**Kick-off: 315 kVA station transformer**

Our network customers need a three-phase oil-immersed distribution transformer for small fenced outdoor stations. It steps 11 kV down to 400 V with a neutral, at 50 Hz, and runs for decades with few visits. Plan for 400 a year.

**Electrical**
- 315 kVA, continuous. Five voltage settings, 2.5% apart, changed by one person with the supply off and the oil closed.
- Losses: at most 400 W idle and 4,300 W from full load.
- Impedance 3.5 to 4.5%, to share load with units in service.
- Survives a dead short at the 400 V terminals for 2 s.
- 11 kV side: 75 kV impulse, 28 kV for a minute, at least 120 mm in air to earth.

**Site**
- Air from -25 to 40 °C; top oil at most 60 K above it.
- The oil must not take up moisture from the air, and nobody will service a breather.
- At most 1,650 long, 950 wide, 1,500 mm high, and 1,600 kg with oil.
- Terminals may be bare.

**Handling**
- Lifted by crane, and safe if only two lifting points take the weight.
- 1 g sideways on the lorry.

**What it joins**
- Plinth: M12 anchors on a rectangle of 760 (lengthwise) x 660 mm.
- 11 kV lines: M12 studs as DIN 42531; a line may pull 500 N sideways.
- 400 V bushings: DIN 42530, 1 kV 630 A (45 mm hole, M20 stem). Phase cables bolt to a palm with four 14 mm holes on a 40 mm square; the neutral lug fits M20.
- Station earth: M12.

**Watching it**
- Oil level readable by eye.
- A warning before 250 cm³ of gas has gathered, and a separate trip signal for heavy oil loss or dangerous pressure. The station's circuits are 220 V, 0.3 A.

**Design reasoning**

**What the brief turns into**

- Currents: 315 kVA gives 455 A at 400 V and 16.5 A at 11 kV, or 9.55 A in each delta coil.
- Fault: at 4% impedance a dead short draws 455 / 0.04 = 11.4 kA.
- Oil: the tank holds 338 litres. If it is sealed at 40 °C and averages 80 °C at full load on a hot day, it swells by 338 x 0.00075 x 40 = 10 litres. At -25 °C it shrinks by 16.

**Where 10 litres of swell can go**

1. *Sealed tank, hollow fins.* A conservator needs a breather, which the brief rules out. A gas cushion at 30 kPa, warming with the oil, would need about 77 litres, a layer 175 mm deep, and 250 cm³ of fresh gas would vanish in it and give no warning. So the tank is full, and its fins cool and flex.

2. *Fins 200 deep in 1.2 mm sheet.* As clamped strips, 136 flanks of 735 x 200 swell by 1.3 litres a kPa; with the rest of the wall I count on 1.5. Full load then gives 7 kPa, and deep frost 11 kPa of vacuum. Swell goes with the fifth power of depth: at 150 deep it falls to 0.36 litres a kPa, pressure reaches 28 kPa, and with the oil's own head the folds pass S235's yield of 235 MPa. The HC340LA sheet used here would bear that, but in deep frost the seals would face 16 / 0.36 = 44 kPa of vacuum. There are 24 fins on each side and 10 on each end. Their flanks give 68 x 2 x 0.2 x 0.735 = 20 m² of cooling surface.

3. *Pressure steps.* A switch trips at 9 kPa and a spring valve opens at 10. Its lip is 20.5 across, so 0.01 MPa x 330 mm² = 3.3 N of spring and weight hold it shut. Nothing locks it for transport.

**Core and coils**

4. *Three-limb stacked core, no holes.* The net section of 207 cm² at 7.22 V a turn gives 1.57 T. A 13.5 hole for a clamping bolt in the 140 wide yoke would raise that to 1.76 T beside it. Glass-tape bands and bolts beyond the yoke's ends press it instead. Sheets are 0.23 grain-oriented steel with step-lap mitres.

5. *Copper foil inside, round wire outside.* The LV coil has 32 turns of foil 440 x 0.45: 198 mm², 2.3 A/mm². Strip would need several parallel conductors, transposed; foil lets the current spread over the full height, which keeps axial fault forces low. The HV coil has 1,524 turns of 2.24 wire in circuit at the middle tap. 1,524 / 32 = 47.6, as 11,000 / 231 asks.

6. *Holding the coils.* Twelve millimetres separate HV from LV: two oil ducts and a barrier. Four M10 screws press each coil with 8 kN in all and can follow it 7 mm as it dries.

**Through the cover**

7. *HV bushings 228 apart.* This leaves 207 between live metal of neighbouring phases and 144 to the nearest claw stud. Three folded S235 claws hold each porcelain from outside.

8. *Stainless plate round the LV stems.* In a mild steel cover each 455 A stem would be ringed by iron and heat it. All four pass through one stainless plate, welded in flush.

9. *Tap switch under a screwed cap.* Bolted links would mean opening the oil. Here sprung copper rollers bridge two neighbouring contacts in each phase. Taps lie 38 turns apart, or 2.49%. The cap closes only over a handle that has dropped into its notch.

10. *Gas relay with two floats and a pressure switch.* With no conservator, no oil rushes through the relay to work a flap. The upper float warns, a lower one trips when the chamber is empty, and the pressure switch covers sudden faults.

11. *Bolted cover that lifts the core.* Four channel hangers tie the core to the cover, so both lift out together. They also hold it down and brace its top; two locators hold its feet.

**How the pieces are made at 400 a year**

- Pan, cover, lugs, feet: laser-cut S235, folded where needed. Holes close to a bend are drilled afterwards.
- Fin walls: HC340LA, corrugated from coil, ends pinched and edge-welded.
- Frames, rims, stop bars, skids, tilt plate and clamps: sawn stock.
- Core: strip slit to five widths and sheared at 45°.
- Coils, ducts, barriers: wound; paper bonds each coil into a block in the drying oven.
- Porcelains: turned or pressed, then glazed and fired, so their seats have play for shrinkage.
- Claws, 3,600 a year: stamped, heel folded on the brake.
- LV flags: investment-cast brass. Relay body and lid: sand-cast aluminium with stock on machined faces.
- Tap base and rotor: moulded glass-filled polyester, with draft.
- Fittings: turned brass and aluminium.
- Bought: fasteners, O-rings, drain valve, floats, reed and pressure switches, terminals, gland.

**Order of assembly**

1. Weld, leak-test and paint the tank; likewise the cover.
2. Stack the lower yoke and limbs, clamp and band them, and bolt on the feet.
3. Wind the coils, lower them over the limbs and wedge them.
4. Add the top yoke, upper clamps and tie rods; braze the star bar.
5. Fit bushings and tap switch to the cover, bolt it to the hangers and connect the leads.
6. Dry, take up the pressure screws, lower into the tank and bolt down with 38 M10 bolts.
7. Fit gauge and relay, fill in a vacuum chamber, as the fins could not bear a vacuum on the inside alone, and seal at 40 °C.

**Check against the brief**

| Target | Verdict |
|---|---|
| 11 kV to 400 V, five steps | Met by turns: 1,448 to 1,600 on 32 |
| Idle loss 400 W | To be tested; I aim at 340 |
| Load loss 4,300 W | To be tested; resistance alone takes 3 x (462 + 670) = 3.4 kW at 75 °C, and I aim at 3,830 in all |
| Impedance 3.5 to 4.5% | To be tested; estimate 4% |
| Short for 2 s | Heating met: 58 A/mm² warms the foil by about 41 K, and up to 64 A/mm² the HV wire by about 50 K; even from 120 °C that ends far below the 250 °C IEC 60076-5 allows copper in oil. Forces to be tested |
| 75 kV and 28 kV | To be tested |
| 120 mm in air to earth | Met, 144 |
| Top oil 60 K | To be tested; estimate 48 K |
| No moist air, no breather | No breather: met. Seals at 11 kPa of vacuum: to be tested |
| Decades, few visits | Not shown: the fins' fatigue from daily swelling and the nitrile's ageing in hot oil must be worked out before release |
| Size, 1,650 x 950 x 1,500 | Met: 1,464 x 834 x 1,347 with the relief valve lifted; the tilt adds 10 to the length, and nothing to the height, as the gauge stands at the low end |
| 1,600 kg | I set out for 1,280; pieces and oil add up to about 1,420, still inside. Weigh the first |
| Two lifting points | A vertical 7,000 N on a lug shears 2 x 14 x 10 mm² over its eye at 25 MPa; S235 yields in shear at 136. Slanting slings pull harder and bend the lug, which is still to be worked out. Cover and bolts to be tested |
| 1 g sideways | To be tested; estimate 41 MPa in the hanger tabs |
| Anchors, studs, bushings, palms | Met: 14 holes on 760 x 660; M12 studs for lines and earth; 45 holes and M20 stems at 400 V, neutral included; four 14 holes on a 40 square in each palm |
| 500 N line pull | To be tested; estimate 190 MPa in a claw's nose, of 235 |
| Level by eye | Met: three windows, 100 tall, keep the red indicator in sight over its whole travel. It can sink 75 and rise 54; this travel of 129 less its own 40 is 89, and the other 11 leave at least 5 of it showing at either end. Windows 22 tall would lose it 31 mm from the normal level |
| Warning by 250 cm³ | To be tested; estimate 190 |
| Separate trip | Provided; settings to be tested. Alarm and trip contacts, rated 250 V, 0.5 A, cover the station's 220 V, 0.3 A |

**Weak spots**

- With the valve fully open, at an estimated 11.7 kPa, the fins' folds come to about 232 MPa. S235 would have next to nothing in reserve. HC340LA, with a yield of 340 MPa, gives 340 / 232 = 1.47 at the same stiffness, but costs more. The 9 kPa trip must still work first.
- Under a level cover, gas could spread, or rise into the gauge, before it reached the relay. So a loose steel plate, 700 x 40 x 10 with two 14 holes, travels wired to the skid at the relay's end. Laid on the plinth under that skid, it tilts the tank by 10 / 760 = 1.3%; air let in at the far end will test it. The two anchors there must reach 10 higher, and whoever sets the tank down must not leave the plate out. The model shows the tank without it, standing level.
- The relay may be bled only with the oil above 40 °C; colder, the tank draws air in.
- The relief valve has no transit lock, because one left in would block it. A road test must show that the spring alone keeps the oil in.
- If an LV bar touched the cover, a single 50 mm² earth link would carry 11.4 kA for only about half a second. So three stand at neighbouring bolts: if they share alike, three times the section lasts nine times as long, over 4 s; with half the current in one of them, it lasts four times as long, about 2 s. The station's protection must clear that fault sooner.

design.py (build123d, millimetres) builds the pieces and their assembly, and ends with product, the parts list, where each made piece names the folder of its shop programs. Its other words: bodies: what moves as one, the first standing still; joins: how the copies of a body hold; joints: a tree, each at 0 in the pose drawn; after: joints that move first; holds_by: the pair that keeps a setting, or hand, or load; stops: copies that meet at the end of a range; followers: pushed along until they touch; springs: their two ends; order: each copy with the way it comes from, and how far; show: about six seconds of the product at work; comes_out: pulls right out; yearly: how many are made in a year; spec: the ratings, loads, sizes and flows of such a product; tools: tool points with their payload; harnesses: wires and cables with their ends, holds and runs, cut to length; fills: oil, gas, sand, potting or vacuum in a vessel, not drawn. Part 1 of 6:

FILE: design.py
"""Sealed three-phase oil-immersed distribution transformer: 315 kVA, 11 kV to 400 V, Dyn11, ONAN."""
from collections import namedtuple
from math import asin, atan2, ceil, cos, degrees, hypot, radians, sin, sqrt, tan

from build123d import *


# Outlines are lists of corners, (r, z) on turned pieces; a third number rounds that corner, or, if negative, chamfers it.
Thread = namedtuple("Thread", "d pitch start end inside", defaults=[False])  # along z, from its tip or mouth to its shoulder or floor
Tapped = namedtuple("Tapped", "d pitch deep flat", defaults=[False])  # a blind hole; its core runs two pitches deeper and ends flat or in the drill's point
CableLug = namedtuple("CableLug", "hole width palm reach tube bore barrel")  # reach: from the stud to the tube's mouth
DRAFT = 1  # degrees, on castings and mouldings

# ---- Seals: flat nitrile, drawn free and squeezed by a fifth
SQUEEZED = 0.8
GASKET_T, SEAL_T, THIN_SEAL_T = 5, 2.5, 2
GASKET_GAP, SEAL_GAP, THIN_GAP = GASKET_T * SQUEEZED, SEAL_T * SQUEEZED, THIN_SEAL_T * SQUEEZED
SEAL_CONE, CAP_PLAY = 4, 0.5  # a cone in each bushing's cap wedges the seal's lip against the plain shank
SEAL_STOP = 0.5  # a step in the porcelain holds a seal in its place, and stops this short of the other face

# ---- Standard parts, by thread
HEX_AF = {3: 5.5, 5: 8, 6: 10, 8: 13, 10: 16, 12: 18, 20: 30}
BOLT_HEAD = {5: 3.5, 6: 4, 8: 5.3, 10: 6.4, 12: 7.5}
CAP_HEAD = {5: (8.5, 4), 6: (10, 5)}  # across, and its key
NUT_H = {3: 2.4, 6: 5.2, 8: 6.8, 10: 8.4, 12: 10.8, 20: 10}  # M20 is the thin nut
WASHER = {4: (9, 4.3), 5: (10, 5.3), 6: (12, 6.4), 8: (16, 8.4), 10: (20, 10.5), 12: (24, 13), 20: (37, 21)}
WASHER_T = {4: 0.8, 5: 1, 6: 1.6, 8: 1.6, 10: 2, 12: 2.5, 20: 3}
LOCK_WASHER = {3: (6.2, 3.1), 5: (9.2, 5.1), 6: (11.8, 6.1), 8: (14.8, 8.1), 10: (18.1, 10.2), 12: (21.1, 12.2)}
LOCK_T = {3: 0.8, 5: 1.2, 6: 1.6, 8: 2, 10: 2.2, 12: 2.5}
CLEAR = {3: 3.4, 5: 5.5, 6: 6.6, 8: 9, 10: 11, 12: 13.5}
CONICAL_WASHER = (29, 13, 3)  # DIN 6796 M12, pressed flat: it keeps its load as copper or board settles
PIPE_THREAD_D, PIPE_THREAD_PITCH = 20.955, 1.814  # G1/2
TAP_LUG, LINE_LUG = CableLug(5.3, 8.5, 1.7, 15.75, 4.8, 3.1, 7), CableLug(13, 19, 1.5, 28, 6.8, 4.8, 9)  # 4 mm2 M5 and 10 mm2 M12

# ---- Tank
TANK_L, TANK_W, TANK_T = 1046, 416, 4
SKID_H, SKID_W, SKID_L, SKID_X = 70, 40, 700, 356
SKID_WEB, SKID_TOE, SKID_HEEL = 6, 4.5, 8
SKID_SECTION = [(0, 0), (SKID_W, 0), (SKID_W, SKID_TOE, 2), (SKID_WEB, SKID_HEEL, 6), (SKID_WEB, SKID_H - SKID_HEEL, 6),
                (SKID_W, SKID_H - SKID_TOE, 2), (SKID_W, SKID_H), (0, SKID_H)]
ANCHOR_X, ANCHOR_Y, ANCHOR_D = 380, 330, 14  # M12 anchors on 760 x 660; on the plinth, a loose plate 10 thick under the relay's end tilts the tank
WALL_Z, WALL_H, WALL_T, WALL_LAP = 252, 735, 1.2, 10
PAN_H, PAN_SIDE, PAN_BEND_R = WALL_Z + WALL_LAP - SKID_H, (TANK_W - TANK_T) / 2, 4
PAN_PATH = [(-PAN_SIDE, PAN_H), (-PAN_SIDE, TANK_T / 2), (PAN_SIDE, TANK_T / 2), (PAN_SIDE, PAN_H)]
STIFFENER_W, STIFFENER_T, STIFFENER_Z = 30, 12, 230  # a frame of flat bar inside the pan's top edge takes the fin walls' thrust
FIN_PITCH, FIN_GAP, FIN_RIM, FIN_TIP_R = 40, 6, 4, 2.5
FIN_W = FIN_GAP + 2 * WALL_T
FIN_SEAM_Z, FIN_PINCH_L = 3, 24  # at each end the two flanks are pinched until they meet, and are edge-welded there
FIN_KNEE = (2.9, 4.7)  # from here they close at 45 degrees instead of in one even taper
SIDE_FINS, SIDE_FIN_DEPTH = 24, 200  # as deep as the end fins, so that all share the oil's swell alike
END_FINS, END_FIN_DEPTH = 10, 200
CORNER_SIDE_LAP, CORNER_END_LAP = 28, 12  # the end wall's fold round each corner is a strip of its own
CORNER_PATH = [(-CORNER_SIDE_LAP, 1.5 * WALL_T), (1.5 * WALL_T, 1.5 * WALL_T), (1.5 * WALL_T, -CORNER_END_LAP)]
FIN_ROD_D, SIDE_ROD_L, END_ROD_L = 8, 936, 376
FIN_ROD_Y = WALL_T + FIN_ROD_D / 2
FIN_ROD_ZS = (WALL_Z + FIN_RIM + FIN_ROD_D / 2, WALL_Z + WALL_H - FIN_RIM - FIN_ROD_D / 2)
RIM_Z, RIM_T, RIM_BAR, RIM_L, RIM_W = 1032, 6, 45, 1124, 494
RIM_TOP = RIM_Z + RIM_T
COLLAR_Z = WALL_Z + WALL_H - WALL_LAP
STOP_BAR = GASKET_GAP  # square bar that limits the gasket's squeeze
GASKET_INSET, GASKET_ROOM = 6, 2
FLOOR_Z = SKID_H + TANK_T
LOCATOR = [(0, 0), (9, 0), (12, 3), (12, 7), (5, 15), (0, 15)]  # welded by its chamfer, in the jig that also sets the feet; its cone finds the foot's hole from 7 off
DRAIN_X, DRAIN_Z, NIPPLE_L, NIPPLE_D, NIPPLE_BORE, NIPPLE_SHOULDER = 200, 100, 40, 28, 12, 26
NIPPLE_THREAD = Thread(PIPE_THREAD_D, PIPE_THREAD_PITCH, NIPPLE_L, NIPPLE_SHOULDER + 2)
NIPPLE_RELIEF = (18.4, NIPPLE_SHOULDER + 1.6, NIPPLE_SHOULDER + 3.4)  # a land before the shoulder centres the copper ring, which is too thick to drop into this groove
NIPPLE = [(NIPPLE_BORE / 2, 0), (NIPPLE_D / 2, 0), (NIPPLE_D / 2, NIPPLE_SHOULDER, -0.5), (PIPE_THREAD_D / 2, NIPPLE_SHOULDER),
          (PIPE_THREAD_D / 2, NIPPLE_L, -1.4), (NIPPLE_BORE / 2, NIPPLE_L)]
DRAIN_RING = (26, 21, 2)  # copper: one between nipple and valve, one under the plug
VALVE_L, VALVE_DEEP, VALVE_AF, VALVE_BORE, VALVE_BALL, VALVE_STEM, VALVE_H, VALVE_REACH = 55, 13, 26, 15, 21, 8, 44, 92
EARTH_X, EARTH_Z, EARTH_BOSS_D, EARTH_BOSS_H, EARTH_STUD_L = -400, 130, 30, 15, 30  # M12
EARTH_THREAD = Thread(12, 1.75, EARTH_BOSS_H + EARTH_STUD_L, EARTH_BOSS_H + 3)
EARTH_STUD = [(0, 0), (EARTH_BOSS_D / 2, 0), (EARTH_BOSS_D / 2, EARTH_BOSS_H, -1), (6, EARTH_BOSS_H), (6, EARTH_THREAD.start, -1.2), (0, EARTH_THREAD.start)]
RATING_Z, RATING_PLATE, RATING_CARRIER, RATING_RIVETS = 850, (180, 110, 1), (216, 130, 2), (160, 90)

# ---- Cover; the heights of its fittings count from its top face
COVER_L, COVER_W, COVER_T = 1138, 508, 8
COVER_Z = RIM_TOP + GASKET_GAP
COVER_TOP = COVER_Z + COVER_T
BOLTS_L, BOLTS_W, BOLTS_ALONG, BOLTS_ACROSS, BOLT_HOLE = 1080, 450, 14, 7, 12
SIDE_BOLT_XS = [BOLTS_L * (i / (BOLTS_ALONG - 1) - 0.5) for i in range(1, BOLTS_ALONG - 1)]
END_BOLT_YS = [BOLTS_W * (i / (BOLTS_ACROSS - 1) - 0.5) for i in range(BOLTS_ACROSS)]
SIDES = (-1, 1)
COVER_BOLTS = [(x, s * BOLTS_W / 2) for s in SIDES for x in SIDE_BOLT_XS] + [(s * BOLTS_L / 2, y) for s in SIDES for y in END_BOLT_YS]
EARTH_LINKS_AT, EARTH_LINK_W, EARTH_LINK_T = [(x, BOLTS_W / 2) for x in SIDE_BOLT_XS[1:4]], 25, WASHER_T[10]  # they earth the cover, in place of three bolts' washers at the back
EARTH_LINK_PATH = [(y, z) for z, way in ((EARTH_LINK_T / 2, 1), (RIM_Z - COVER_TOP - EARTH_LINK_T / 2, -1)) for y in (-EARTH_LINK_W / 2, (COVER_W - BOLTS_W) / 2 + 2 * EARTH_LINK_T)[::way]]
LUG_X, LUG_Y, LUG_W, LUG_H, LUG_T, LUG_EYE, LUG_EYE_Z = 442, 100, 55, 62, 10, 24, 36
TAB_W, TAB_H, TAB_T, TAB_BOLT_DROP, TAB_SLOT = 60, 75, 8, 45, (23.5, CLEAR[12])
POCKET_AT, POCKET_HOLE, POCKET_COLLAR, POCKET_TOP = (245, 140), 20.5, 18, 30
POCKET_TIP, POCKET_FLOOR, POCKET_BORE = -100, -92, 12
POCKET_THREAD = Thread(20, 1.5, POCKET_TOP, POCKET_COLLAR)
POCKET = [(0, POCKET_TIP), (10, POCKET_TIP, 2), (10, 0), (14, 0), (14, POCKET_COLLAR, -0.5), (10, POCKET_COLLAR), (10, POCKET_TOP, -1.2),
          (POCKET_BORE / 2, POCKET_TOP), (POCKET_BORE / 2, POCKET_FLOOR), (0, POCKET_FLOOR - 0.3 * POCKET_BORE)]
POCKET_CAP_AF, POCKET_CAP_H, POCKET_CAP_THREAD = 27, 20, Thread(20, 1.5, 0, 16, True)

# ---- HV bushing: 12 kV 250 A, M12 stud as DIN 42531
HV_PITCH, HV_Y, HV_HOLE = 228, -120, 58
HV_BODY_R, HV_SHED_R, HV_FLANGE_R, HV_FLANGE_TOP = 28, 51.5, 40.5, 24
HV_SHED_ZS, HV_NECK_R, HV_NECK_TOP = (70, 106, 142), 15.5, 172
HV_SHED_TIP, HV_SHED_ROOT = 7.5, 19.5  # thick
HV_BORE_R, HV_LEDGE_Z, HV_TAIL_Z, HV_SEAT_AF, HV_SEAT_DEEP = 14, 130, -60, 23.5, 10
HV_ROD_D, HV_ROD_Z, HV_ROD_L, HV_ROD_THREADS, HV_ROD_EDGE = 12, -96, 326, (36, 45), 1
HV_PORCELAIN = [
    (HV_BORE_R, HV_TAIL_Z), (23, HV_TAIL_Z, 3), (27, -12), (27, GASKET_GAP), (HV_FLANGE_R, GASKET_GAP, 2),
    (HV_FLANGE_R, HV_FLANGE_TOP, 6), (HV_BODY_R, HV_FLANGE_TOP, 3),
    *[corner for z in HV_SHED_ZS[:-1] for corner in ((HV_BODY_R, z, 2), (HV_SHED_R, z, 4.5), (HV_SHED_R, z + HV_SHED_TIP, 4), (HV_BODY_R, z + HV_SHED_ROOT, 7))],
    (HV_BODY_R, HV_SHED_ZS[-1], 2), (HV_SHED_R, HV_SHED_ZS[-1], 4.5), (HV_SHED_R, HV_SHED_ZS[-1] + HV_SHED_TIP, 4), (HV_NECK_R, 165, 6),
    (HV_NECK_R, HV_NECK_TOP, 1), (7, HV_NECK_TOP), (7, HV_LEDGE_Z), (HV_BORE_R, HV_LEDGE_Z)]
HV_CAP_Z, HV_CAP_H = HV_NECK_TOP + GASKET_GAP, 13
HV_SEAL_POCKET_R = 15  # the squeezed seal fills it, and so bears the nut's 12 N m
HV_CAP = [(HV_SEAL_POCKET_R, 0, 1), (HV_SEAL_POCKET_R, SEAL_STOP - GASKET_GAP), (17, SEAL_STOP - GASKET_GAP, 1), (17, -6), (24.5, -6, 2), (24.5, HV_CAP_H, 10)]
HV_GASKET, HV_SEAL = (77, 54), (27, HV_ROD_D)
HV_NUT_Z = HV_CAP_Z + HV_CAP_H
HV_CUSHION, HV_COLLAR_AF, HV_COLLAR_H, HV_COLLAR_BORE = (22, 12.5, 2), 22, 12, HV_ROD_D + 0.1  # brazed to the rod and keyed in the porcelain
HV_CUSHION_Z = HV_LEDGE_Z + HV_SEAT_DEEP - HV_CUSHION[2]
HV_SLEEVE_D, HV_SLEEVE_L = 22, 178  # paper round the rod
HV_LUG_Z = -74  # the face that the lead's lug lies on
CLAW_CIRCLE_R, CLAW_ANGLES, CLAW_STUD_L = 55, (-30, 90, 210), 50
CLAW_W, CLAW_H, CLAW_T, CLAW_BEND_R, CLAW_NOSE, CLAW_HEEL = 24, 35, 3, 2.5, -25.5, 12  # gasket and a conductor's pull of 500 N load a nose with 4.1 kN
CLAW_BEND = CLAW_T + CLAW_BEND_R
CLAW_CHEEK = [(CLAW_NOSE, CLAW_H), (CLAW_NOSE, HV_FLANGE_TOP), (-12, HV_FLANGE_TOP, 10), (-8, 7, 6), (5, 0, 4), (CLAW_HEEL, 0),
              (CLAW_HEEL, CLAW_H - 2 * CLAW_BEND), (CLAW_HEEL - CLAW_BEND, CLAW_H - CLAW_BEND), (CLAW_HEEL - CLAW_BEND, CLAW_H)]

# ---- LV bushing: DIN 42530, 1 kV 630 A, hole 45, stem M20
LV_PITCH, LV_Y, LV_HOLE, NEUTRAL_X = 145, 140, 45, -250
LV_PLATE_W, LV_PLATE_R, LV_PLATE_BEVEL, LV_PLATE_GAP = 110, 20, 4, 0.15  # non-magnetic, so that no iron rings one phase; welded flush into the cover
LV_PLATE_L, LV_PLATE_X = LV_PITCH - NEUTRAL_X + LV_PLATE_W, (LV_PITCH + NEUTRAL_X) / 2
LV_TOP, NEUTRAL_TOP, LV_SHED_DROP = 61, 47, 17
LV_FOOT_R, LV_WAIST_R, LV_SHED_R, LV_STEP_R, LV_SPIGOT_R, LV_BORE_R = 39.5, 25, 40, 29, 21.5, 11.5
LV_GASKET, LV_SEAL, LV_SEAL_T = (78, 60), (50, 20), 7.5  # 20 N m on the stem's nut gives 5 kN, which squeezes both by a fifth
LV_SEAL_GAP = LV_SEAL_T * SQUEEZED
LV_CAP_H = 22
LV_CAP = [(26.5, 0, 1.5), (26.5, LV_CAP_H, 5)]
LV_NUT_AF, LV_NUT_H = 41, 12
LV_NUT_RISE = LV_SEAL_GAP + LV_CAP_H + WASHER_T[20]
LV_CUSHION, LV_CUSHION_T = (70, 45), 2
LV_INNER_H, LV_SEAT_AF, LV_SEAT_DEEP = 26, 33.5, 8
LV_INNER = [(LV_BORE_R, 0), (27, 0, 3), (27, 12, 3), (35, 16, 3), (35, LV_INNER_H, 1.5), (LV_BORE_R, LV_INNER_H)]
LV_INNER_Z = -COVER_T - LV_CUSHION_T - LV_INNER_H
STEM_Z = LV_INNER_Z + LV_SEAT_DEEP
STEM_D, STEM_L, STEM_THREAD_L, STEM_AF, STEM_HEX_H = 20, 161, 60, 32, 16
STEM_THREAD, LV_NUT_THREAD = Thread(STEM_D, 2.5, STEM_L, STEM_L - STEM_THREAD_L), Thread(STEM_D, 2.5, 0, LV_NUT_H, True)
STEM_SHANK = [(0, 0), (STEM_D / 2, 0), (STEM_D / 2, STEM_L, -1.8), (0, STEM_L)]
PADDLE_L, PADDLE_T, PADDLE_BOLT_DROP = 44, 10, 40
FLAG_Z = LV_TOP + LV_NUT_RISE + LV_NUT_H + 1  # it stands clear of the nut, so that it can be turned to face the cable before it is pinched
FLAG_W, FLAG_T, FLAG_H, FLAG_HOLE, FLAG_HOLE_PITCH = 68, 12, 127, 14, 40  # M12 bolts on the 40 square of DIN 43673
FLAG_SLEEVE_D, FLAG_SLEEVE_H, FLAG_SLEEVE_EDGE, FLAG_SADDLE, FLAG_THREAD = 36, 38, 2, 7, Tapped(STEM_D, 2.5, 32)
FLAG_EAR, FLAG_FILLET, PINCH_Y, PINCH_Z = (20, 36, 26), 2, 27, 13  # slit and pinch bolt
FLAG_SLIT, SLIT_SAW_D, SLIT_SAW_AT = 2, 80, (46, 10)  # the slit runs out in the saw's arc

# ---- Core: five packets of 0.23 grain-oriented steel, 207 cm2 net, 1.57 T
PACKETS = [(140, 92), (130, 120), (110, 146), (90, 160), (60, 172)]  # strip width, depth of the stack over it
CORE_W, CORE_D = PACKETS[0][0], PACKETS[-1][1]
LIMB_PITCH, WINDOW_H, SHEET_T = 284, 490, 0.23
LAP_STEPS, LAP_STEP, PACKET_BOOKS = 6, 3, (6, 2, 2, 1, 1)  # step-lap mitres: each book of sheets lies one step on from the last; a book is really two sheets
LIMB_XS = (-LIMB_PITCH, 0, LIMB_PITCH)
YOKE_PITCH = WINDOW_H + CORE_W
BANDS, BAND_PITCH, BAND_W, BAND_T = 4, 130, 25, 0.5  # resin-bonded glass tape binds each limb
FOOT_X, FOOT_W, FOOT_T, FOOT_BEND_R, FOOT_REACH = 340, 110, 6, 8, 140  # each foot reaches over a skid
LOCATOR_X, FOOT_HOLE, FOOT_PAD_W, FOOT_PAD_T = 315, 25, 60, 12  # the foot sits close on its locator; the pad stops short of the mitres' tips
LOWER_YOKE_Z = FLOOR_Z + FOOT_T + FOOT_PAD_T + CORE_W / 2
UPPER_YOKE_Z = LOWER_YOKE_Z + YOKE_PITCH
WINDOW_Z = LOWER_YOKE_Z + CORE_W / 2
PAD_L, PAD_H, PAD_T = 2 * LIMB_PITCH + PACKETS[-1][0] + 20, 76, 2
CLAMP_L, CLAMP_H, CLAMP_W, CLAMP_T = 920, 80, 40, 6
CLAMP_Y = CORE_D / 2 + PAD_T
CLAMP_TOP = UPPER_YOKE_Z + CLAMP_H / 2
FLANGE_BOLT_Y = CLAMP_Y + 24
CROSS_BOLT_X, CROSS_BOLT_L, TIE_ROD_X, TIE_ROD_L = 375, 220, 440, 670
# Two bands of resin-bonded glass tape, wound to 6.5 kN round each yoke and its clamps, and the cross bolts at its ends, at 20 N m, press its whole length
# at 0.4 MPa or more. No hole narrows the sheets, and the tape closes no turn; wooden saddles lead it over the clamps' edges
YOKE_BAND_XS, YOKE_BAND_T, SADDLE_W, SADDLE_T, SADDLE_R = (-LIMB_PITCH / 2, LIMB_PITCH / 2), 2, 30, 15, 10
BAND_ROOM, PLATE_REBATE, CLEAT_NOTCH, THREADING_ROOM = 30, 2.5, 15, 4  # what pressure plates, cleats and phase barriers leave free for the bands
BLOCK_X, BLOCK_Y, RIB_REACH = 54, 114, 24
LOWER_RIB_XS = (RIB_REACH - TIE_ROD_X, *LIMB_XS, TIE_ROD_X - RIB_REACH)  # ribs carry the flanges beside each tie rod, pressure block and pressure screw
UPPER_RIB_XS = (LOWER_RIB_XS[0], *[x + s * (BLOCK_X - RIB_REACH) for x in LIMB_XS for s in SIDES], LOWER_RIB_XS[-1])
CLAMP_RIB_NOTCH = 6
TIE_SLEEVE = (18, 12.2, YOKE_PITCH - CLAMP_H - 4)  # paper tube over the thread beside the HV coils; it stops short of the upper clamp
# The core stands on the floor and the cover on its stop bars. Four channels are set in the tabs' slots to the tank's measured depth and bolted at 80 N m:
# they hold the core down and brace its top against the cover
HANGER_X, HANGER_W, HANGER_LEG, HANGER_T, HANGER_L, HANGER_END = 425, 50, 38, 5, 260, 25
HANGER_BOLT_Z = COVER_Z - TAB_BOLT_DROP
FOOT_WEB, FOOT_HIGH = (CORE_D + FOOT_T) / 2, LOWER_YOKE_Z - CLAMP_H / 2 - FLOOR_Z - FOOT_T / 2
FOOT_PATH = [(-FOOT_REACH, FOOT_HIGH), (-FOOT_WEB, FOOT_HIGH), (-FOOT_WEB, FOOT_T / 2), (FOOT_WEB, FOOT_T / 2), (FOOT_WEB, FOOT_HIGH), (FOOT_REACH, FOOT_HIGH)]
STRAP_X, STRAP_W, STRAP_T, STRAP_BEND_R, STRAP_TUCK = -180, 25, 0.5, 2, 40
STRAP_Y, STRAP_TOP = (PACKETS[-2][1] + STRAP_T) / 2, STRAP_TUCK - PACKETS[-1][0] / 2  # from the top yoke's axis
STRAP_PATH = [(STRAP_Y, STRAP_TOP), (STRAP_Y, -(CLAMP_H + STRAP_T) / 2), (CLAMP_Y + CLAMP_W, -(CLAMP_H + STRAP_T) / 2)]

# ---- Coils. Each layer is a rounded rectangle about the same four corner centres; sizes are corner radii.
KVA, HZ, HV_VOLTS, LV_VOLTS = 315, 50, 11000, 400
LV_TURNS, HV_INNER_TURNS, HV_OUTER_TURNS = 32, 712, 888  # taps lie 38 turns apart; 1524 HV turns are in circuit at the middle one
FOIL_T, HV_WIRE_D = 0.45, 2.24  # their resistance loses 3.4 kW at 75 C; the impedance is 4%
VOLTS_A_TURN, LV_AMPS, COIL_AMPS = LV_VOLTS / sqrt(3) / LV_TURNS, round(1000 * KVA / sqrt(3) / LV_VOLTS), round(1000 * KVA / 3 / HV_VOLTS, 2)
COIL_CORNER_X, COIL_CORNER_Y = 20, 36
FORMER_R, LV_COIL_R = (54, 56), (56, 75)  # the former clears the banded limb's corners by 2.5
LV_DUCT_R, BARRIER_R, MAIN_DUCT_R = (75, 80), (80, 82), (82, 87)
HV_INNER_R, HV_DUCT_R, HV_OUTER_R = (87, 98), (98, 103), (103, 117)
PLATE_T, LV_END_H, HV_END_H, YOKE_GAP = 10, 6, 16, 6  # the gap under the top yoke takes a coil that is tall before it is dried
SPACER, SPACER_ANGLES = (64, 10, 6), (23, 66)  # the coils stand between radial spacers, narrower than a flute, so that oil reaches every flute
COIL_Z, COIL_H = WINDOW_Z + PLATE_T + SPACER[2], WINDOW_H - YOKE_GAP - 2 * (PLATE_T + SPACER[2])
HV_COIL_TOP = COIL_Z + COIL_H - HV_END_H
COIL_BANDS, COIL_BAND_PITCH, COIL_BAND_W, COIL_BAND_T = 3, 180, 50, 1  # resin-bonded glass tape holds the outer turns against a short circuit's bursting force
DUCT_WAVES, DUCT_T, DUCT_CREST = 30, 1, 0.12
PACKING_W, PACKING_T, PACKING_NOSE = 36, COIL_CORNER_X + FORMER_R[0] - CORE_W / 2 - BAND_T, 60  # wedges, planed to suit and driven once the coil is on; the nose is in degrees
PACKING_NOSE_L = PACKING_T * tan(radians(PACKING_NOSE))
PACKING = [(PACKING_T, 0), (PACKING_T, COIL_H), (0, COIL_H), (0, PACKING_NOSE_L)]
PHASE_BARRIER_W, PHASE_BARRIER_T, PHASE_BARRIER_EAR = 320, 3, 50
PLATE_R = (LIMB_PITCH - PHASE_BARRIER_T) / 2 - COIL_CORNER_X
LEAD_NOTCH_W, BAR_NOTCH_W, OIL_SLOT, OIL_SLOT_R, OIL_SLOT_ANGLES = 66, 46, (42, 14), 87, (12, 34)
BLOCK, TOP_BLOCK_H = (40, 48, (CORE_W - CLAMP_H) / 2), 16
# Four M10 screws in the upper clamps press each coil with 2 kN apiece; they can follow it 7 as it dries, and are then locked
SHOE_Z, SHOE_D, SHOE_T, SHOE_SEAT_D, SHOE_FLOOR, PRESSURE_SCREW_L = WINDOW_Z + WINDOW_H - YOKE_GAP + TOP_BLOCK_H, 30, 6, 10.5, 4, 40
PRESSURE_SHOE = [(0, 0), (SHOE_D / 2, 0), (SHOE_D / 2, SHOE_T, -1), (SHOE_SEAT_D / 2, SHOE_T), (SHOE_SEAT_D / 2, SHOE_FLOOR), (0, SHOE_FLOOR)]

# ---- Bars and leads
BAR_W, BAR_T = 40, 5
START_Y = COIL_CORNER_Y + FORMER_R[1] + BAR_T / 2
FINISH_Y = COIL_CORNER_Y + LV_COIL_R[1] + 1.5 * BAR_T
LINK_Y = LV_Y + PADDLE_T / 2 + BAR_T / 2
RISER_Y = LINK_Y + BAR_T
CLEAT_L, CLEAT_H, CLEAT_CAP_W, CLEAT_SPAN = 710, (CORE_W - CLAMP_H) / 2, 18, 60
HV_CLEAT_Y, LV_CLEAT_Y = -160, RISER_Y + BAR_T / 2  # the faces that the caps close on
LV_CLEAT_W = CLEAT_SPAN - 2 * BAR_T
# The cleat's insulating bolts also hold the star bar on the cap, so that start and finish bars brace each other in a short circuit
STAR_L, STAR_Y, STAR_Z = 690, LV_CLEAT_Y + CLEAT_CAP_W + BAR_T / 2, CLAMP_TOP + CLEAT_H / 2
BAR_FOOT_Z, START_BEND_Z, FINISH_BEND_Z = COIL_Z + LV_END_H, 735.5, 722.5
LINK_BOLT_Z, LINK_BOW, LINK_PALM, LEAF_T = 885, 24, 24, 0.2  # links and neutral bar are packs of loose leaves, press-welded only at their palms
PADDLE_BOLT_Z = COVER_TOP + STEM_Z - PADDLE_BOLT_DROP
LINK_RISE = PADDLE_BOLT_Z - LINK_BOLT_Z
LINK_PATH = [(0, -BAR_W / 2), (0, LINK_PALM), (LINK_BOW, LINK_RISE / 2), (0, LINK_RISE - LINK_PALM), (0, LINK_RISE + BAR_W / 2)]
NEUTRAL_BAR_X, NEUTRAL_BEND_Z = -210, PADDLE_BOLT_Z - 35
PALM_REACH = NEUTRAL_BAR_X - NEUTRAL_X
START_PATH = [(START_Y, BAR_FOOT_Z), (START_Y, START_BEND_Z), (RISER_Y, START_BEND_Z), (RISER_Y, LINK_BOLT_Z + BAR_W / 2)]
FINISH_PATH = [(FINISH_Y, BAR_FOOT_Z), (FINISH_Y, FINISH_BEND_Z), (STAR_Y + BAR_T, FINISH_BEND_Z), (STAR_Y + BAR_T, STAR_Z + BAR_W / 2)]
NEUTRAL_PATH = [(STAR_Y + BAR_T, STAR_Z - BAR_W / 2), (STAR_Y + BAR_T, NEUTRAL_BEND_Z), (LINK_Y, NEUTRAL_BEND_Z), (LINK_Y, PADDLE_BOLT_Z + BAR_W / 2)]
CLEAT_TOP, BRIDGE = CLAMP_TOP + CLEAT_H, (260, 40, 30)  # two bridges lie across cleats and yoke; they hold the yoke down and carry the tap leads
CLEAT_FIX_XS, CLEAT_BOLT_XS = (-210, 210), (-330, -170, -70, 70, 170, 330)
LINE_LEAD_X, LINE_GROOVE_D, TAP_GROOVE_D = 28, 8.2, 22  # for one lead in its paper tube, and for six

# ---- Tap changer
TAP_AT, TAP_HEADING, TAP_STEP, TAP_POSITIONS = (115, 0), -90, 18, 5
TAP_SWING = TAP_STEP * (TAP_POSITIONS - 1) / 2
TAP_PHASES = (240, 0, 120)
CONTACT_ANGLES = [phase + TAP_STEP * (i - TAP_POSITIONS / 2) for phase in TAP_PHASES for i in range(TAP_POSITIONS + 1)]
NECK_D, NECK_AF, NECK_TOP, NECK_PLAY, NECK_HOLE_R = 30, 26.95, 16, 0.25, 3
HEAD_KEY_AF = 27  # two close flats time the notches to the contacts within 0.4 degrees; the rollers can draw the rotor 1.3 into their seats
NECK_THREAD = Thread(NECK_D, 1.5, NECK_TOP, 2.5)  # it stops short, so that the head bears on solid flats
SHAFT_BORE, SHAFT_D, SHAFT_AF, SHAFT_STEM_D, SHAFT_TOP, SHAFT_FLATS_Z, SHAFT_STEP_Z = 16, 15.9, 10, 9.5, 48, 20, 32
BASE_SHOULDER_Z, BASE_HUB_Z, BASE_FLANGE_Z, BASE_FLANGE_T, BASE_R = -COVER_T - SEAL_GAP, -30, -70, 6, 70
BASE_BELL = [(27, BASE_SHOULDER_Z, 2), (46, BASE_FLANGE_Z + BASE_FLANGE_T, 3), (BASE_R - 0.5, BASE_FLANGE_Z + BASE_FLANGE_T, 1.5), (BASE_R, BASE_FLANGE_Z),
             (42.5, BASE_FLANGE_Z, 2), (23.5, BASE_SHOULDER_Z - 6, 2), (13.5, BASE_SHOULDER_Z - 6, 2), (13, BASE_HUB_Z), (SHAFT_BORE / 2 + 0.8, BASE_HUB_Z),
             (SHAFT_BORE / 2, BASE_HUB_Z + 2)]  # the cone leads the O-rings in
TAP_BASE = [(SHAFT_BORE / 2, NECK_TOP), (NECK_D / 2, NECK_TOP, -1.2), (NECK_D / 2, BASE_SHOULDER_Z), *BASE_BELL]
TAP_GASKET = (50, 30.5)
BASE_VENT_D, BASE_VENT_AT, BASE_VENT_TILT, BASE_VENT_L = 4, (30, -18.5), 20, 7  # between the phases: air leaves the bell as the oil rises
CONTACT_CIRCLE_R, CONTACT_D, CONTACT_L, CONTACT_STUD_L, CONTACT_HOLE = 58, 10, 26, 15, 6.2
CONTACT_THREAD, LUG_THREAD = Thread(6, 1, CONTACT_STUD_L, BASE_FLANGE_T - 1), Tapped(5, 0.8, 10.5)
FIXED_CONTACT = [(0, -CONTACT_L), (CONTACT_D / 2, -CONTACT_L, -0.5), (CONTACT_D / 2, 0), (CONTACT_THREAD.d / 2, 0), (CONTACT_THREAD.d / 2, CONTACT_STUD_L, -0.7), (0, CONTACT_STUD_L)]
# Two rollers on one axle bridge each phase's contacts. They climb 22 degrees out of their seat, so that a step takes about 1 N m
ROLLER_D, ROLLER_T, ROLLER_BORE, ROLLER_EDGE, AXLE_D, AXLE_L = 38, 4, 3.98, 0.5, 4, 20
CONTACT_ROLLER = [(ROLLER_BORE / 2, 0), (ROLLER_D / 2, 0, -ROLLER_EDGE), (ROLLER_D / 2, ROLLER_T, -ROLLER_EDGE), (ROLLER_BORE / 2, ROLLER_T)]
ROLLER_Z, ROLLER_REACH, ROLLER_TRAVEL = BASE_FLANGE_Z - 2 - AXLE_L / 2, (ROLLER_D + CONTACT_D) / 2, 2
ROLLER_X = CONTACT_CIRCLE_R * cos(radians(TAP_STEP / 2)) - sqrt(ROLLER_REACH**2 - (CONTACT_CIRCLE_R * sin(radians(TAP_STEP / 2))) ** 2)
PIN_D, PIN_L, PIN_EYE, SOCKET_D, SOCKET_FLOOR_X = 6.9, 16, 4.1, 7, 15  # the axle crosses the middle of a pin that lies wholly in its socket
CONTACT_PIN = [(0, 0), (PIN_D / 2, 0, -0.3), (PIN_D / 2, PIN_L, -0.3), (0, PIN_L)]
ROTOR_ARM, ROTOR_WEB_R, AXLE_SLOT, AXLE_SLOT_X = (46, 14, 11.4), 40, (6.8, 4.6), 34.4
ROTOR_FOOT, ROTOR_TOP = ROLLER_Z - ROTOR_ARM[2] / 2, BASE_HUB_Z - 0.4
TAIL_D, TAIL_Z, TAIL_GROOVE = 11, -48, (9, -37, -34)  # knurled and grooved: the rotor is moulded round it
TAP_SPINDLE = [(0, TAIL_Z), (TAIL_D / 2, TAIL_Z, -0.5), (TAIL_D / 2, ROTOR_TOP, 1), (SHAFT_D / 2, ROTOR_TOP), (SHAFT_D / 2, SHAFT_STEP_Z, -1),
               (SHAFT_STEM_D / 2, SHAFT_STEP_Z), (SHAFT_STEM_D / 2, SHAFT_TOP, -0.5), (0, SHAFT_TOP)]
ROTOR_HUB = [(0, ROTOR_TOP), (11, ROTOR_TOP), (13, ROTOR_FOOT), (0, ROTOR_FOOT)]
ROTOR_CORE = [(0, ROTOR_FOOT), (8, ROTOR_FOOT), (6, TAIL_Z - 6, 2), (0, TAIL_Z - 6)]
SHAFT_SEAL, SHAFT_SEAL_ZS, SHAFT_GROOVE_W, SHAFT_CLIP, SHAFT_THREAD = (13, 2), (-14, -2), 2.7, (12, 23, 1.3), Tapped(5, 0.8, 12.5)
SHAFT_GROOVES = [*[(SHAFT_SEAL[0], z - SHAFT_GROOVE_W / 2, z + SHAFT_GROOVE_W / 2) for z in SHAFT_SEAL_ZS], (SHAFT_CLIP[0], NECK_TOP, NECK_TOP + SHAFT_CLIP[2] + 0.05)]
HEAD_D, HEAD_FLOOR, HEAD_RIM_D, HEAD_BORE, HEAD_TOP, CAP_SEAL, CAP_SEAL_ROOM = 62, 4, 49, 42, 30, (49, 2), 3
HEAD_THREAD, HEAD_GROOVE = Thread(52, 1.5, 17.5, HEAD_FLOOR), (CAP_SEAL[0], HEAD_FLOOR, HEAD_FLOOR + CAP_SEAL_ROOM)  # the cap's O-ring lies in the thread's undercut
HEAD_SEAL_R = sum(CAP_SEAL) / 2  # a second such O-ring under the head keeps the rain from the neck
TAP_HEAD = [(0, 0), (HEAD_D / 2, 0), (HEAD_D / 2, HEAD_FLOOR, -0.5), (HEAD_THREAD.d / 2, HEAD_FLOOR), (HEAD_THREAD.d / 2, HEAD_THREAD.start - 1.5),
            (HEAD_RIM_D / 2, HEAD_THREAD.start), (HEAD_RIM_D / 2, HEAD_TOP, -0.5), (HEAD_BORE / 2, HEAD_TOP), (HEAD_BORE / 2, HEAD_FLOOR), (0, HEAD_FLOOR)]
NOTCH_Z, NOTCH_DEEP, NOTCH_W = 21, 4, 3
NOTCH_ANGLES = [i * TAP_STEP - TAP_SWING for i in range(TAP_POSITIONS)]
NECK_NUT_D, NECK_NUT_H, NECK_NUT_SLOT = 39, 8, (4, 2.5)
NECK_NUT_THREAD = Thread(*NECK_THREAD[:2], NECK_NUT_H, 0, True)
NECK_NUT = [(NECK_D / 2, 0), (NECK_NUT_D / 2, 0, -0.5), (NECK_NUT_D / 2, NECK_NUT_H, -0.5), (NECK_D / 2, NECK_NUT_H, -0.3)]
HANDLE_HUB_D, HANDLE_FOOT_D, HANDLE_HUB_H, HANDLE_SEAT_H, HANDLE_LIFT, HANDLE_BORE, HANDLE_BLEND, HANDLE_HOLE_R = 24, 22, 22, 12, 5, 17.5, 6, 2
WING_REACH, WING_T, WING_TOP, WING_EDGES = 24, 8, 34, (4, 2)
POINTER, POINTER_LEAD_IN, HANDLE_WASHER = (WING_REACH, NOTCH_W - 0.2, 10), 1, (20, 5.3, 1.2)
HANDLE_WING = [(WING_REACH, POINTER[2]), (WING_REACH, WING_TOP, WING_EDGES[0]), (HANDLE_HUB_D / 2, WING_TOP, WING_EDGES[1]), (HANDLE_HUB_D / 2, HANDLE_HUB_H)]
TAP_CAP_H, TAP_CAP_R, TAP_CAP_FOOT_R = 60, 29, 33.5
TAP_CAP_ROOF = NOTCH_Z + WING_TOP + 1 - HEAD_FLOOR  # the cap closes only over a handle that has dropped into a notch
CAP_THREAD = Thread(*HEAD_THREAD[:2], CAP_SEAL_ROOM, 17, True)
CAP_MOUTH_R, CAP_ROOM_R = CAP_SEAL[0] / 2 + SQUEEZED * CAP_SEAL[1], (CAP_THREAD.d - CAP_THREAD.pitch) / 2
TAP_CAP = [(CAP_MOUTH_R, 0, -0.5), (TAP_CAP_FOOT_R, 0), (TAP_CAP_FOOT_R, 7, 1.5), (TAP_CAP_R, 10, 2), (TAP_CAP_R, TAP_CAP_H, 5), (0, TAP_CAP_H), (0, TAP_CAP_ROOF),
           (CAP_ROOM_R, TAP_CAP_ROOF, 2), (CAP_ROOM_R, CAP_THREAD.end), (CAP_THREAD.d / 2, CAP_THREAD.end), (CAP_THREAD.d / 2, CAP_THREAD.start), (CAP_MOUTH_R, CAP_THREAD.start)]
FLUTES, FLUTE_D, FLUTE_END_R, FLUTE_DEEP, FLUTE_Z = 14, 10, 4, 1.2, 11
FLUTE_SPOTS = [(TAP_CAP_R + FLUTE_D / 2 - FLUTE_DEEP, 360 * (i + 0.5) / FLUTES) for i in range(FLUTES)]
# Springs: wire, outside, active coils, free length, fitted length
CONTACT_SPRING = (0.8, 6.4, 7, 17.5, ROLLER_X - PIN_L / 2 - SOCKET_FLOOR_X)
SOCKET_DEEP = ROTOR_ARM[0] - SOCKET_FLOOR_X + 0.3 * (SOCKET_D - CONTACT_SPRING[1])  # the spring seats in the drill's cone
HANDLE_SPRING = (1, 14, 4, 21, SHAFT_TOP - NOTCH_Z - HANDLE_SEAT_H)

# ---- Oil gauge with relief valve; with the valve unscrewed, its tube is the filler
FITTING_X = 446  # gauge to the right, relay to the left
GAUGE_HOLE, GAUGE_BOSS_D, GAUGE_BOSS_H, GAUGE_THREAD_D, GAUGE_SPIGOT_L, GAUGE_BORE = 30, 60, 21, 36, 18, 20
GAUGE_SEAL, GAUGE_SEAL_ROOM = (33, 3), 4.5  # the foot seats on the boss; the O-ring lies in its thread's undercut and seals in the boss's mouth
GAUGE_GROOVE, GAUGE_MOUTH_R = (GAUGE_SEAL[0], -GAUGE_SEAL_ROOM, 0), GAUGE_SEAL[0] / 2 + SQUEEZED * GAUGE_SEAL[1]
GAUGE_BOSS_THREAD = Thread(GAUGE_THREAD_D, 1.5, GAUGE_BOSS_H - GAUGE_SEAL_ROOM - 1, 0, True)
GAUGE_BOSS = [(GAUGE_THREAD_D / 2, 0), (GAUGE_BOSS_D / 2, 0), (GAUGE_BOSS_D / 2, GAUGE_BOSS_H, -0.5), (GAUGE_MOUTH_R, GAUGE_BOSS_H, -0.8),
              (GAUGE_MOUTH_R, GAUGE_BOSS_THREAD.start), (GAUGE_THREAD_D / 2, GAUGE_BOSS_THREAD.start)]
GAUGE_FOOT_H, GAUGE_FLOOR = 15, 5
TUBE_D, TUBE_BORE, TUBE_Z, TUBE_L, TUBE_THREAD_L = 40, 34, GAUGE_BOSS_H + GAUGE_FLOOR, 237, 11
TUBE_TOP = TUBE_Z + TUBE_L
TUBE_SEAL, PILOT_D, PILOT_L = (37, 2), 37.3, 2.7  # each end of the tube enters an O-ring that stays in its socket's undercut
TUBE_SEAL_GROOVE_D = PILOT_D + 2 * SQUEEZED * TUBE_SEAL[1]
FOOT_GROOVE, SOCKET_GROOVE = (TUBE_SEAL_GROOVE_D, GAUGE_FLOOR, GAUGE_FLOOR + PILOT_L), (TUBE_SEAL_GROOVE_D, -PILOT_L, 0)
TUBE_THREADS = Thread(TUBE_D, 1, PILOT_L, TUBE_THREAD_L), Thread(TUBE_D, 1, TUBE_L - PILOT_L, TUBE_L - TUBE_THREAD_L)
GAUGE_TUBE = [(TUBE_BORE / 2, 0), (PILOT_D / 2, 0, -0.6), (PILOT_D / 2, PILOT_L), (TUBE_D / 2, PILOT_L, -0.7), (TUBE_D / 2, TUBE_L - PILOT_L, -0.7),
              (PILOT_D / 2, TUBE_L - PILOT_L), (PILOT_D / 2, TUBE_L, -0.6), (TUBE_BORE / 2, TUBE_L)]
SPIGOT_THREAD, FOOT_THREAD = Thread(GAUGE_THREAD_D, 1.5, -GAUGE_SPIGOT_L, 0), Thread(TUBE_D, 1, GAUGE_FOOT_H, GAUGE_FLOOR, True)
GAUGE_FOOT = [(GAUGE_BORE / 2, -GAUGE_SPIGOT_L), (GAUGE_THREAD_D / 2, -GAUGE_SPIGOT_L, -1.2), (GAUGE_THREAD_D / 2, 0), (GAUGE_BOSS_D / 2, 0, -0.5),
              (GAUGE_BOSS_D / 2, GAUGE_FOOT_H, 1), (TUBE_D / 2, GAUGE_FOOT_H, -0.3), (TUBE_D / 2, GAUGE_FLOOR), (GAUGE_BORE / 2, GAUGE_FLOOR)]
FILL_SLOT, FILL_SLOT_DEEP, FILL_SLOT_ANGLES = (27, 10), 3, (0, 90)  # oil that is poured in passes the float while it lies on the floor
HOOK_HOLE, HOOK_HOLE_DEEP = 6, 5  # at the back of the foot, for a hook spanner
SIGHT_Z, SIGHT_H, SIGHT_FLAT, SIGHT_ANGLES = 128, 100, 14, (-50, 70, 190)  # some of the indicator shows wherever it stands
GLASS_TUBE, GLASS_L, GLASS_LEAD_IN = (33, 28), TUBE_L - 2 * THIN_SEAL_T, (0.45, 1.5)  # it stands between two cushions, which seal nothing
# O-rings near the tube's ends seal the oil, whether the filler is open or shut. A third, right under the windows' sill, keeps the rain from the lower one,
# and a weep hole at the back airs the gap between them
GLASS_SEAL, GLASS_SEAL_ZS, GLASS_GROOVE_W, WEEP_D, WEEP_Z = (32, 2.5), (16, SIGHT_Z - TUBE_Z - 3, TUBE_L - 16), 3.4, 3, 20
GLASS_GROOVES = [(GLASS_TUBE[0] + 2 * SQUEEZED * GLASS_SEAL[1], z - GLASS_GROOVE_W / 2, z + GLASS_GROOVE_W / 2) for z in GLASS_SEAL_ZS]
GLASS_SIDE = [(GLASS_TUBE[0] / 2 - GLASS_LEAD_IN[0], 0), (GLASS_TUBE[0] / 2, GLASS_LEAD_IN[1]),
              (GLASS_TUBE[0] / 2, GLASS_L - GLASS_LEAD_IN[1]), (GLASS_TUBE[0] / 2 - GLASS_LEAD_IN[0], GLASS_L)]
LEVEL_FLOAT, LEVEL_FLOAT_Z, LEVEL_STEM_D, LEVEL_STEM_GRIP, LEVEL_STEM_EDGE = (24, 60), 101, 3, 8, 0.3  # once the tank is tilted, the oil here stands about as high as the relay's lid
INDICATOR_Z, INDICATOR_H, INDICATOR_D, INDICATOR_BORE = 169, 40, 26, 23
INDICATOR_PORTS, INDICATOR_PORT_D, INDICATOR_PORT_R = 4, 7.5, 7  # they keep the way to the relief valve open when it is at its top stop
INDICATOR_THREAD = Thread(LEVEL_STEM_D, 0.5, 0, LEVEL_STEM_GRIP, True)
INDICATOR = [(LEVEL_STEM_D / 2, 0), (INDICATOR_D / 2, 0, -0.5), (INDICATOR_D / 2, INDICATOR_H, -0.5), (INDICATOR_BORE / 2, INDICATOR_H),
             (INDICATOR_BORE / 2, LEVEL_STEM_GRIP), (LEVEL_STEM_D / 2, LEVEL_STEM_GRIP)]
LEVEL_STEM_Z = LEVEL_FLOAT_Z + LEVEL_FLOAT[1] - LEVEL_STEM_GRIP
LEVEL_STEM_L = INDICATOR_Z + LEVEL_STEM_GRIP - LEVEL_STEM_Z

# The fins take 1.5 litres a kPa, and at 11.7 kPa over the oil's own head their folds reach 232 MPa of 340. The tank is sealed with its oil at 40 C: full load in air
# of 40 C swells it by 3% to 7 kPa, and a frost of -25 C draws 11 kPa of vacuum. The pressure switch trips at 9 kPa, before the valve opens.
# Relief valve, from the tube's top: 3.3 N of spring and weight on a lip of 20.5 open it at 10 kPa
RELIEF_SOCKET, RELIEF_SEAT_Z, BONNET_Z, BONNET_H, BONNET_D, RELIEF_LIFT = 8, 4, 17, 6, 36, 3
RELIEF_BODY_R, RELIEF_COLLAR_TOP, RELIEF_WALL, RELIEF_TOP, RELIEF_SEAL = 24, 3, (16, 21.5), BONNET_Z + BONNET_H, (24, 18)
SOCKET_THREAD, BONNET_SEAT_THREAD = Thread(TUBE_D, 1, -RELIEF_SOCKET, 0, True), Thread(BONNET_D, 1, RELIEF_TOP, BONNET_Z, True)
RELIEF_BODY = [(TUBE_D / 2, -RELIEF_SOCKET, -0.3), (RELIEF_BODY_R, -RELIEF_SOCKET, 1), (RELIEF_BODY_R, RELIEF_COLLAR_TOP), (RELIEF_WALL[1], RELIEF_COLLAR_TOP),
               (RELIEF_WALL[1], RELIEF_TOP, -0.5), (BONNET_D / 2, RELIEF_TOP, -0.3), (BONNET_D / 2, BONNET_Z), (RELIEF_WALL[0], BONNET_Z),
               (RELIEF_WALL[0], RELIEF_SEAT_Z + 1), (RELIEF_SEAL[0] / 2 + 0.5, RELIEF_SEAT_Z + 1), (RELIEF_SEAL[0] / 2 + 0.5, RELIEF_SEAT_Z),
               (RELIEF_SEAL[1] / 2, RELIEF_SEAT_Z), (RELIEF_SEAL[1] / 2, 0), (TUBE_D / 2, 0)]
VENTS, VENT_D, VENT_Z, LOCK_SCREW_Z, LOCK_SCREW_ANGLE = 6, 7, 9.5, -4.5, -78
VENT_ANGLES = [360 * i / VENTS for i in range(VENTS)]
VENT_GROOVE = (39.5, 5, 17)
LIP_BORE, LIP_D, LIP_H, LIP_BITE = 20, 21, 0.8, 0.25  # the spring presses the disc's narrow lip into the soft seal at 0.1 MPa; it really sinks 0.05
DISC_Z, DISC_D, DISC_T, DISC_SHOULDER, DISC_STUD_L = RELIEF_SEAT_Z + THIN_SEAL_T - LIP_BITE, 27, 3, 9.5, 8
DISC_THREAD = Thread(5, 0.8, DISC_SHOULDER + DISC_STUD_L, DISC_SHOULDER)
RELIEF_DISC = [(0, LIP_H), (LIP_BORE / 2, LIP_H), (LIP_BORE / 2, 0), (LIP_D / 2, 0), (LIP_D / 2 + LIP_H, LIP_H), (DISC_D / 2, LIP_H, -0.3),
               (DISC_D / 2, DISC_T, -0.3), (4, DISC_T), (4, DISC_SHOULDER), (2.5, DISC_SHOULDER), (2.5, DISC_THREAD.start, -0.6), (0, DISC_THREAD.start)]
BONNET_SKIRT, BONNET_POCKET, BONNET_THREAD = DISC_Z + DISC_T + RELIEF_LIFT - BONNET_Z, 1, Thread(BONNET_D, 1, 0, BONNET_H)
RED_CAP_D, RED_CAP_BORE, RED_CAP_RIM, RED_CAP_ROOF, RED_CAP_TOP, RED_CAP_STEM_D, RED_CAP_THREAD = 50, 46, -11.5, 14, 16, 9.9, Tapped(5, 0.8, 9.5)
BONNET_BORE, GUIDE_D, GUIDE_TOP, SPANNER_HOLE, SPANNER_HOLES = 10, 16, BONNET_POCKET + 10, 3, [(s * 14, 0) for s in SIDES]
BONNET = [(7.5, BONNET_SKIRT), (11, BONNET_SKIRT, -0.5), (11, 0), (BONNET_D / 2, 0, -0.7), (BONNET_D / 2, BONNET_H, -0.7), (GUIDE_D / 2, BONNET_H),
          (GUIDE_D / 2, GUIDE_TOP, -0.5), (BONNET_BORE / 2, GUIDE_TOP), (BONNET_BORE / 2, BONNET_POCKET), (7.5, BONNET_POCKET)]
RELIEF_CAP = [(0, 0), (RED_CAP_STEM_D / 2, 0), (RED_CAP_STEM_D / 2, RED_CAP_ROOF, 1), (RED_CAP_BORE / 2, RED_CAP_ROOF, 1), (RED_CAP_BORE / 2, RED_CAP_RIM),
              (RED_CAP_D / 2, RED_CAP_RIM), (RED_CAP_D / 2, RED_CAP_TOP, 2.5), (0, RED_CAP_TOP)]
RELIEF_SPRING = (0.65, 14, 3.5, 24.5, BONNET_Z + BONNET_POCKET - DISC_Z - DISC_T)

# ---- Gas relay
RELAY_FOOT_D, RELAY_BORE, RELAY_SEAT_H, RELAY_BOLT_R, RELAY_FOOT_T = 90, 40, 17, 37, 12
RELAY_SEAT = [(RELAY_BORE / 2, 0), (RELAY_FOOT_D / 2, 0), (RELAY_FOOT_D / 2, RELAY_SEAT_H, -0.5), (RELAY_BORE / 2, RELAY_SEAT_H, -0.5)]
RELAY_SEAT_THREAD = Tapped(6, 1, 11)  # blind, so that no oil creeps up the bolts
RELAY_Z, RELAY_H, RELAY_R, RELAY_ROOM_R, RELAY_NECK_R = RELAY_SEAT_H + SEAL_GAP, 114.5, 45, 40, 25
RELAY_FLANGE_R, RELAY_FLANGE_Z, RELAY_FOOT_EDGE, CAST_FILLET = 54.5, 107, 1.5, 3
RELAY_OUTSIDE = [(0, 0), (RELAY_FOOT_D / 2, 0), (RELAY_FOOT_D / 2, RELAY_FOOT_T, RELAY_FOOT_EDGE), (RELAY_NECK_R, RELAY_FOOT_T, CAST_FILLET), (RELAY_NECK_R, 38, 5),
                 (RELAY_R, 57, 8), (RELAY_R, RELAY_H), (0, RELAY_H)]
RELAY_FLANGE = [(0, 100), (RELAY_R, 100), (RELAY_R, RELAY_FLANGE_Z - 0.5, 4), (RELAY_FLANGE_R, RELAY_FLANGE_Z), (RELAY_FLANGE_R, RELAY_H), (0, RELAY_H)]
RELAY_ROOM = [(0, 0), (RELAY_BORE / 2, 0), (RELAY_BORE / 2, 40, 5), (RELAY_ROOM_R, 59, 5), (RELAY_ROOM_R, RELAY_H), (0, RELAY_H)]
PORT_Z, PORT_D, PORT_FACE, PORT_BORE, PORT_WEB = 92.5, 66, 52, 38, 32
PANE_D, PANE_T, PANE_SEAL_BORE, PANE_TICKS, PANE_TICK_PITCH, PANE_TICK = 50, 5, 42, 7, 4, (8, 0.8, 0.2)
PANE_SEAT_D, PANE_SEAT_DEEP = PANE_D + 0.5, PANE_T + 2 * THIN_GAP
PANE_MARKS = [*[((-PANE_TICK[0] / 2, PANE_TICK_PITCH * (i - PANE_TICKS // 2)), PANE_TICK[:2]) for i in range(PANE_TICKS)],
              ((0, 0), (PANE_TICK[1], PANE_TICK_PITCH * (PANE_TICKS + 1)))]  # centre and size: the scale of gas volume
BEZEL_T, BEZEL_BORE, BEZEL_SCREW_R, BEZEL_ANGLES, BEZEL_THREAD = 4, 45, 29, (30, 150, 270), Tapped(3, 0.5, 7)
BEZEL = [(BEZEL_BORE / 2, 0), (PORT_D / 2, 0), (PORT_D / 2, BEZEL_T, -0.3), (BEZEL_BORE / 2, BEZEL_T, -0.3)]
SUNK_HEAD = 2.24  # screw diameters, ISO 10642
LID_Z, LID_D, LID_T, LID_SCREW_R, LID_SCREW_ANGLES = RELAY_Z + RELAY_H + THIN_GAP, 112, 7, 48, (50, 130, 230, 310)
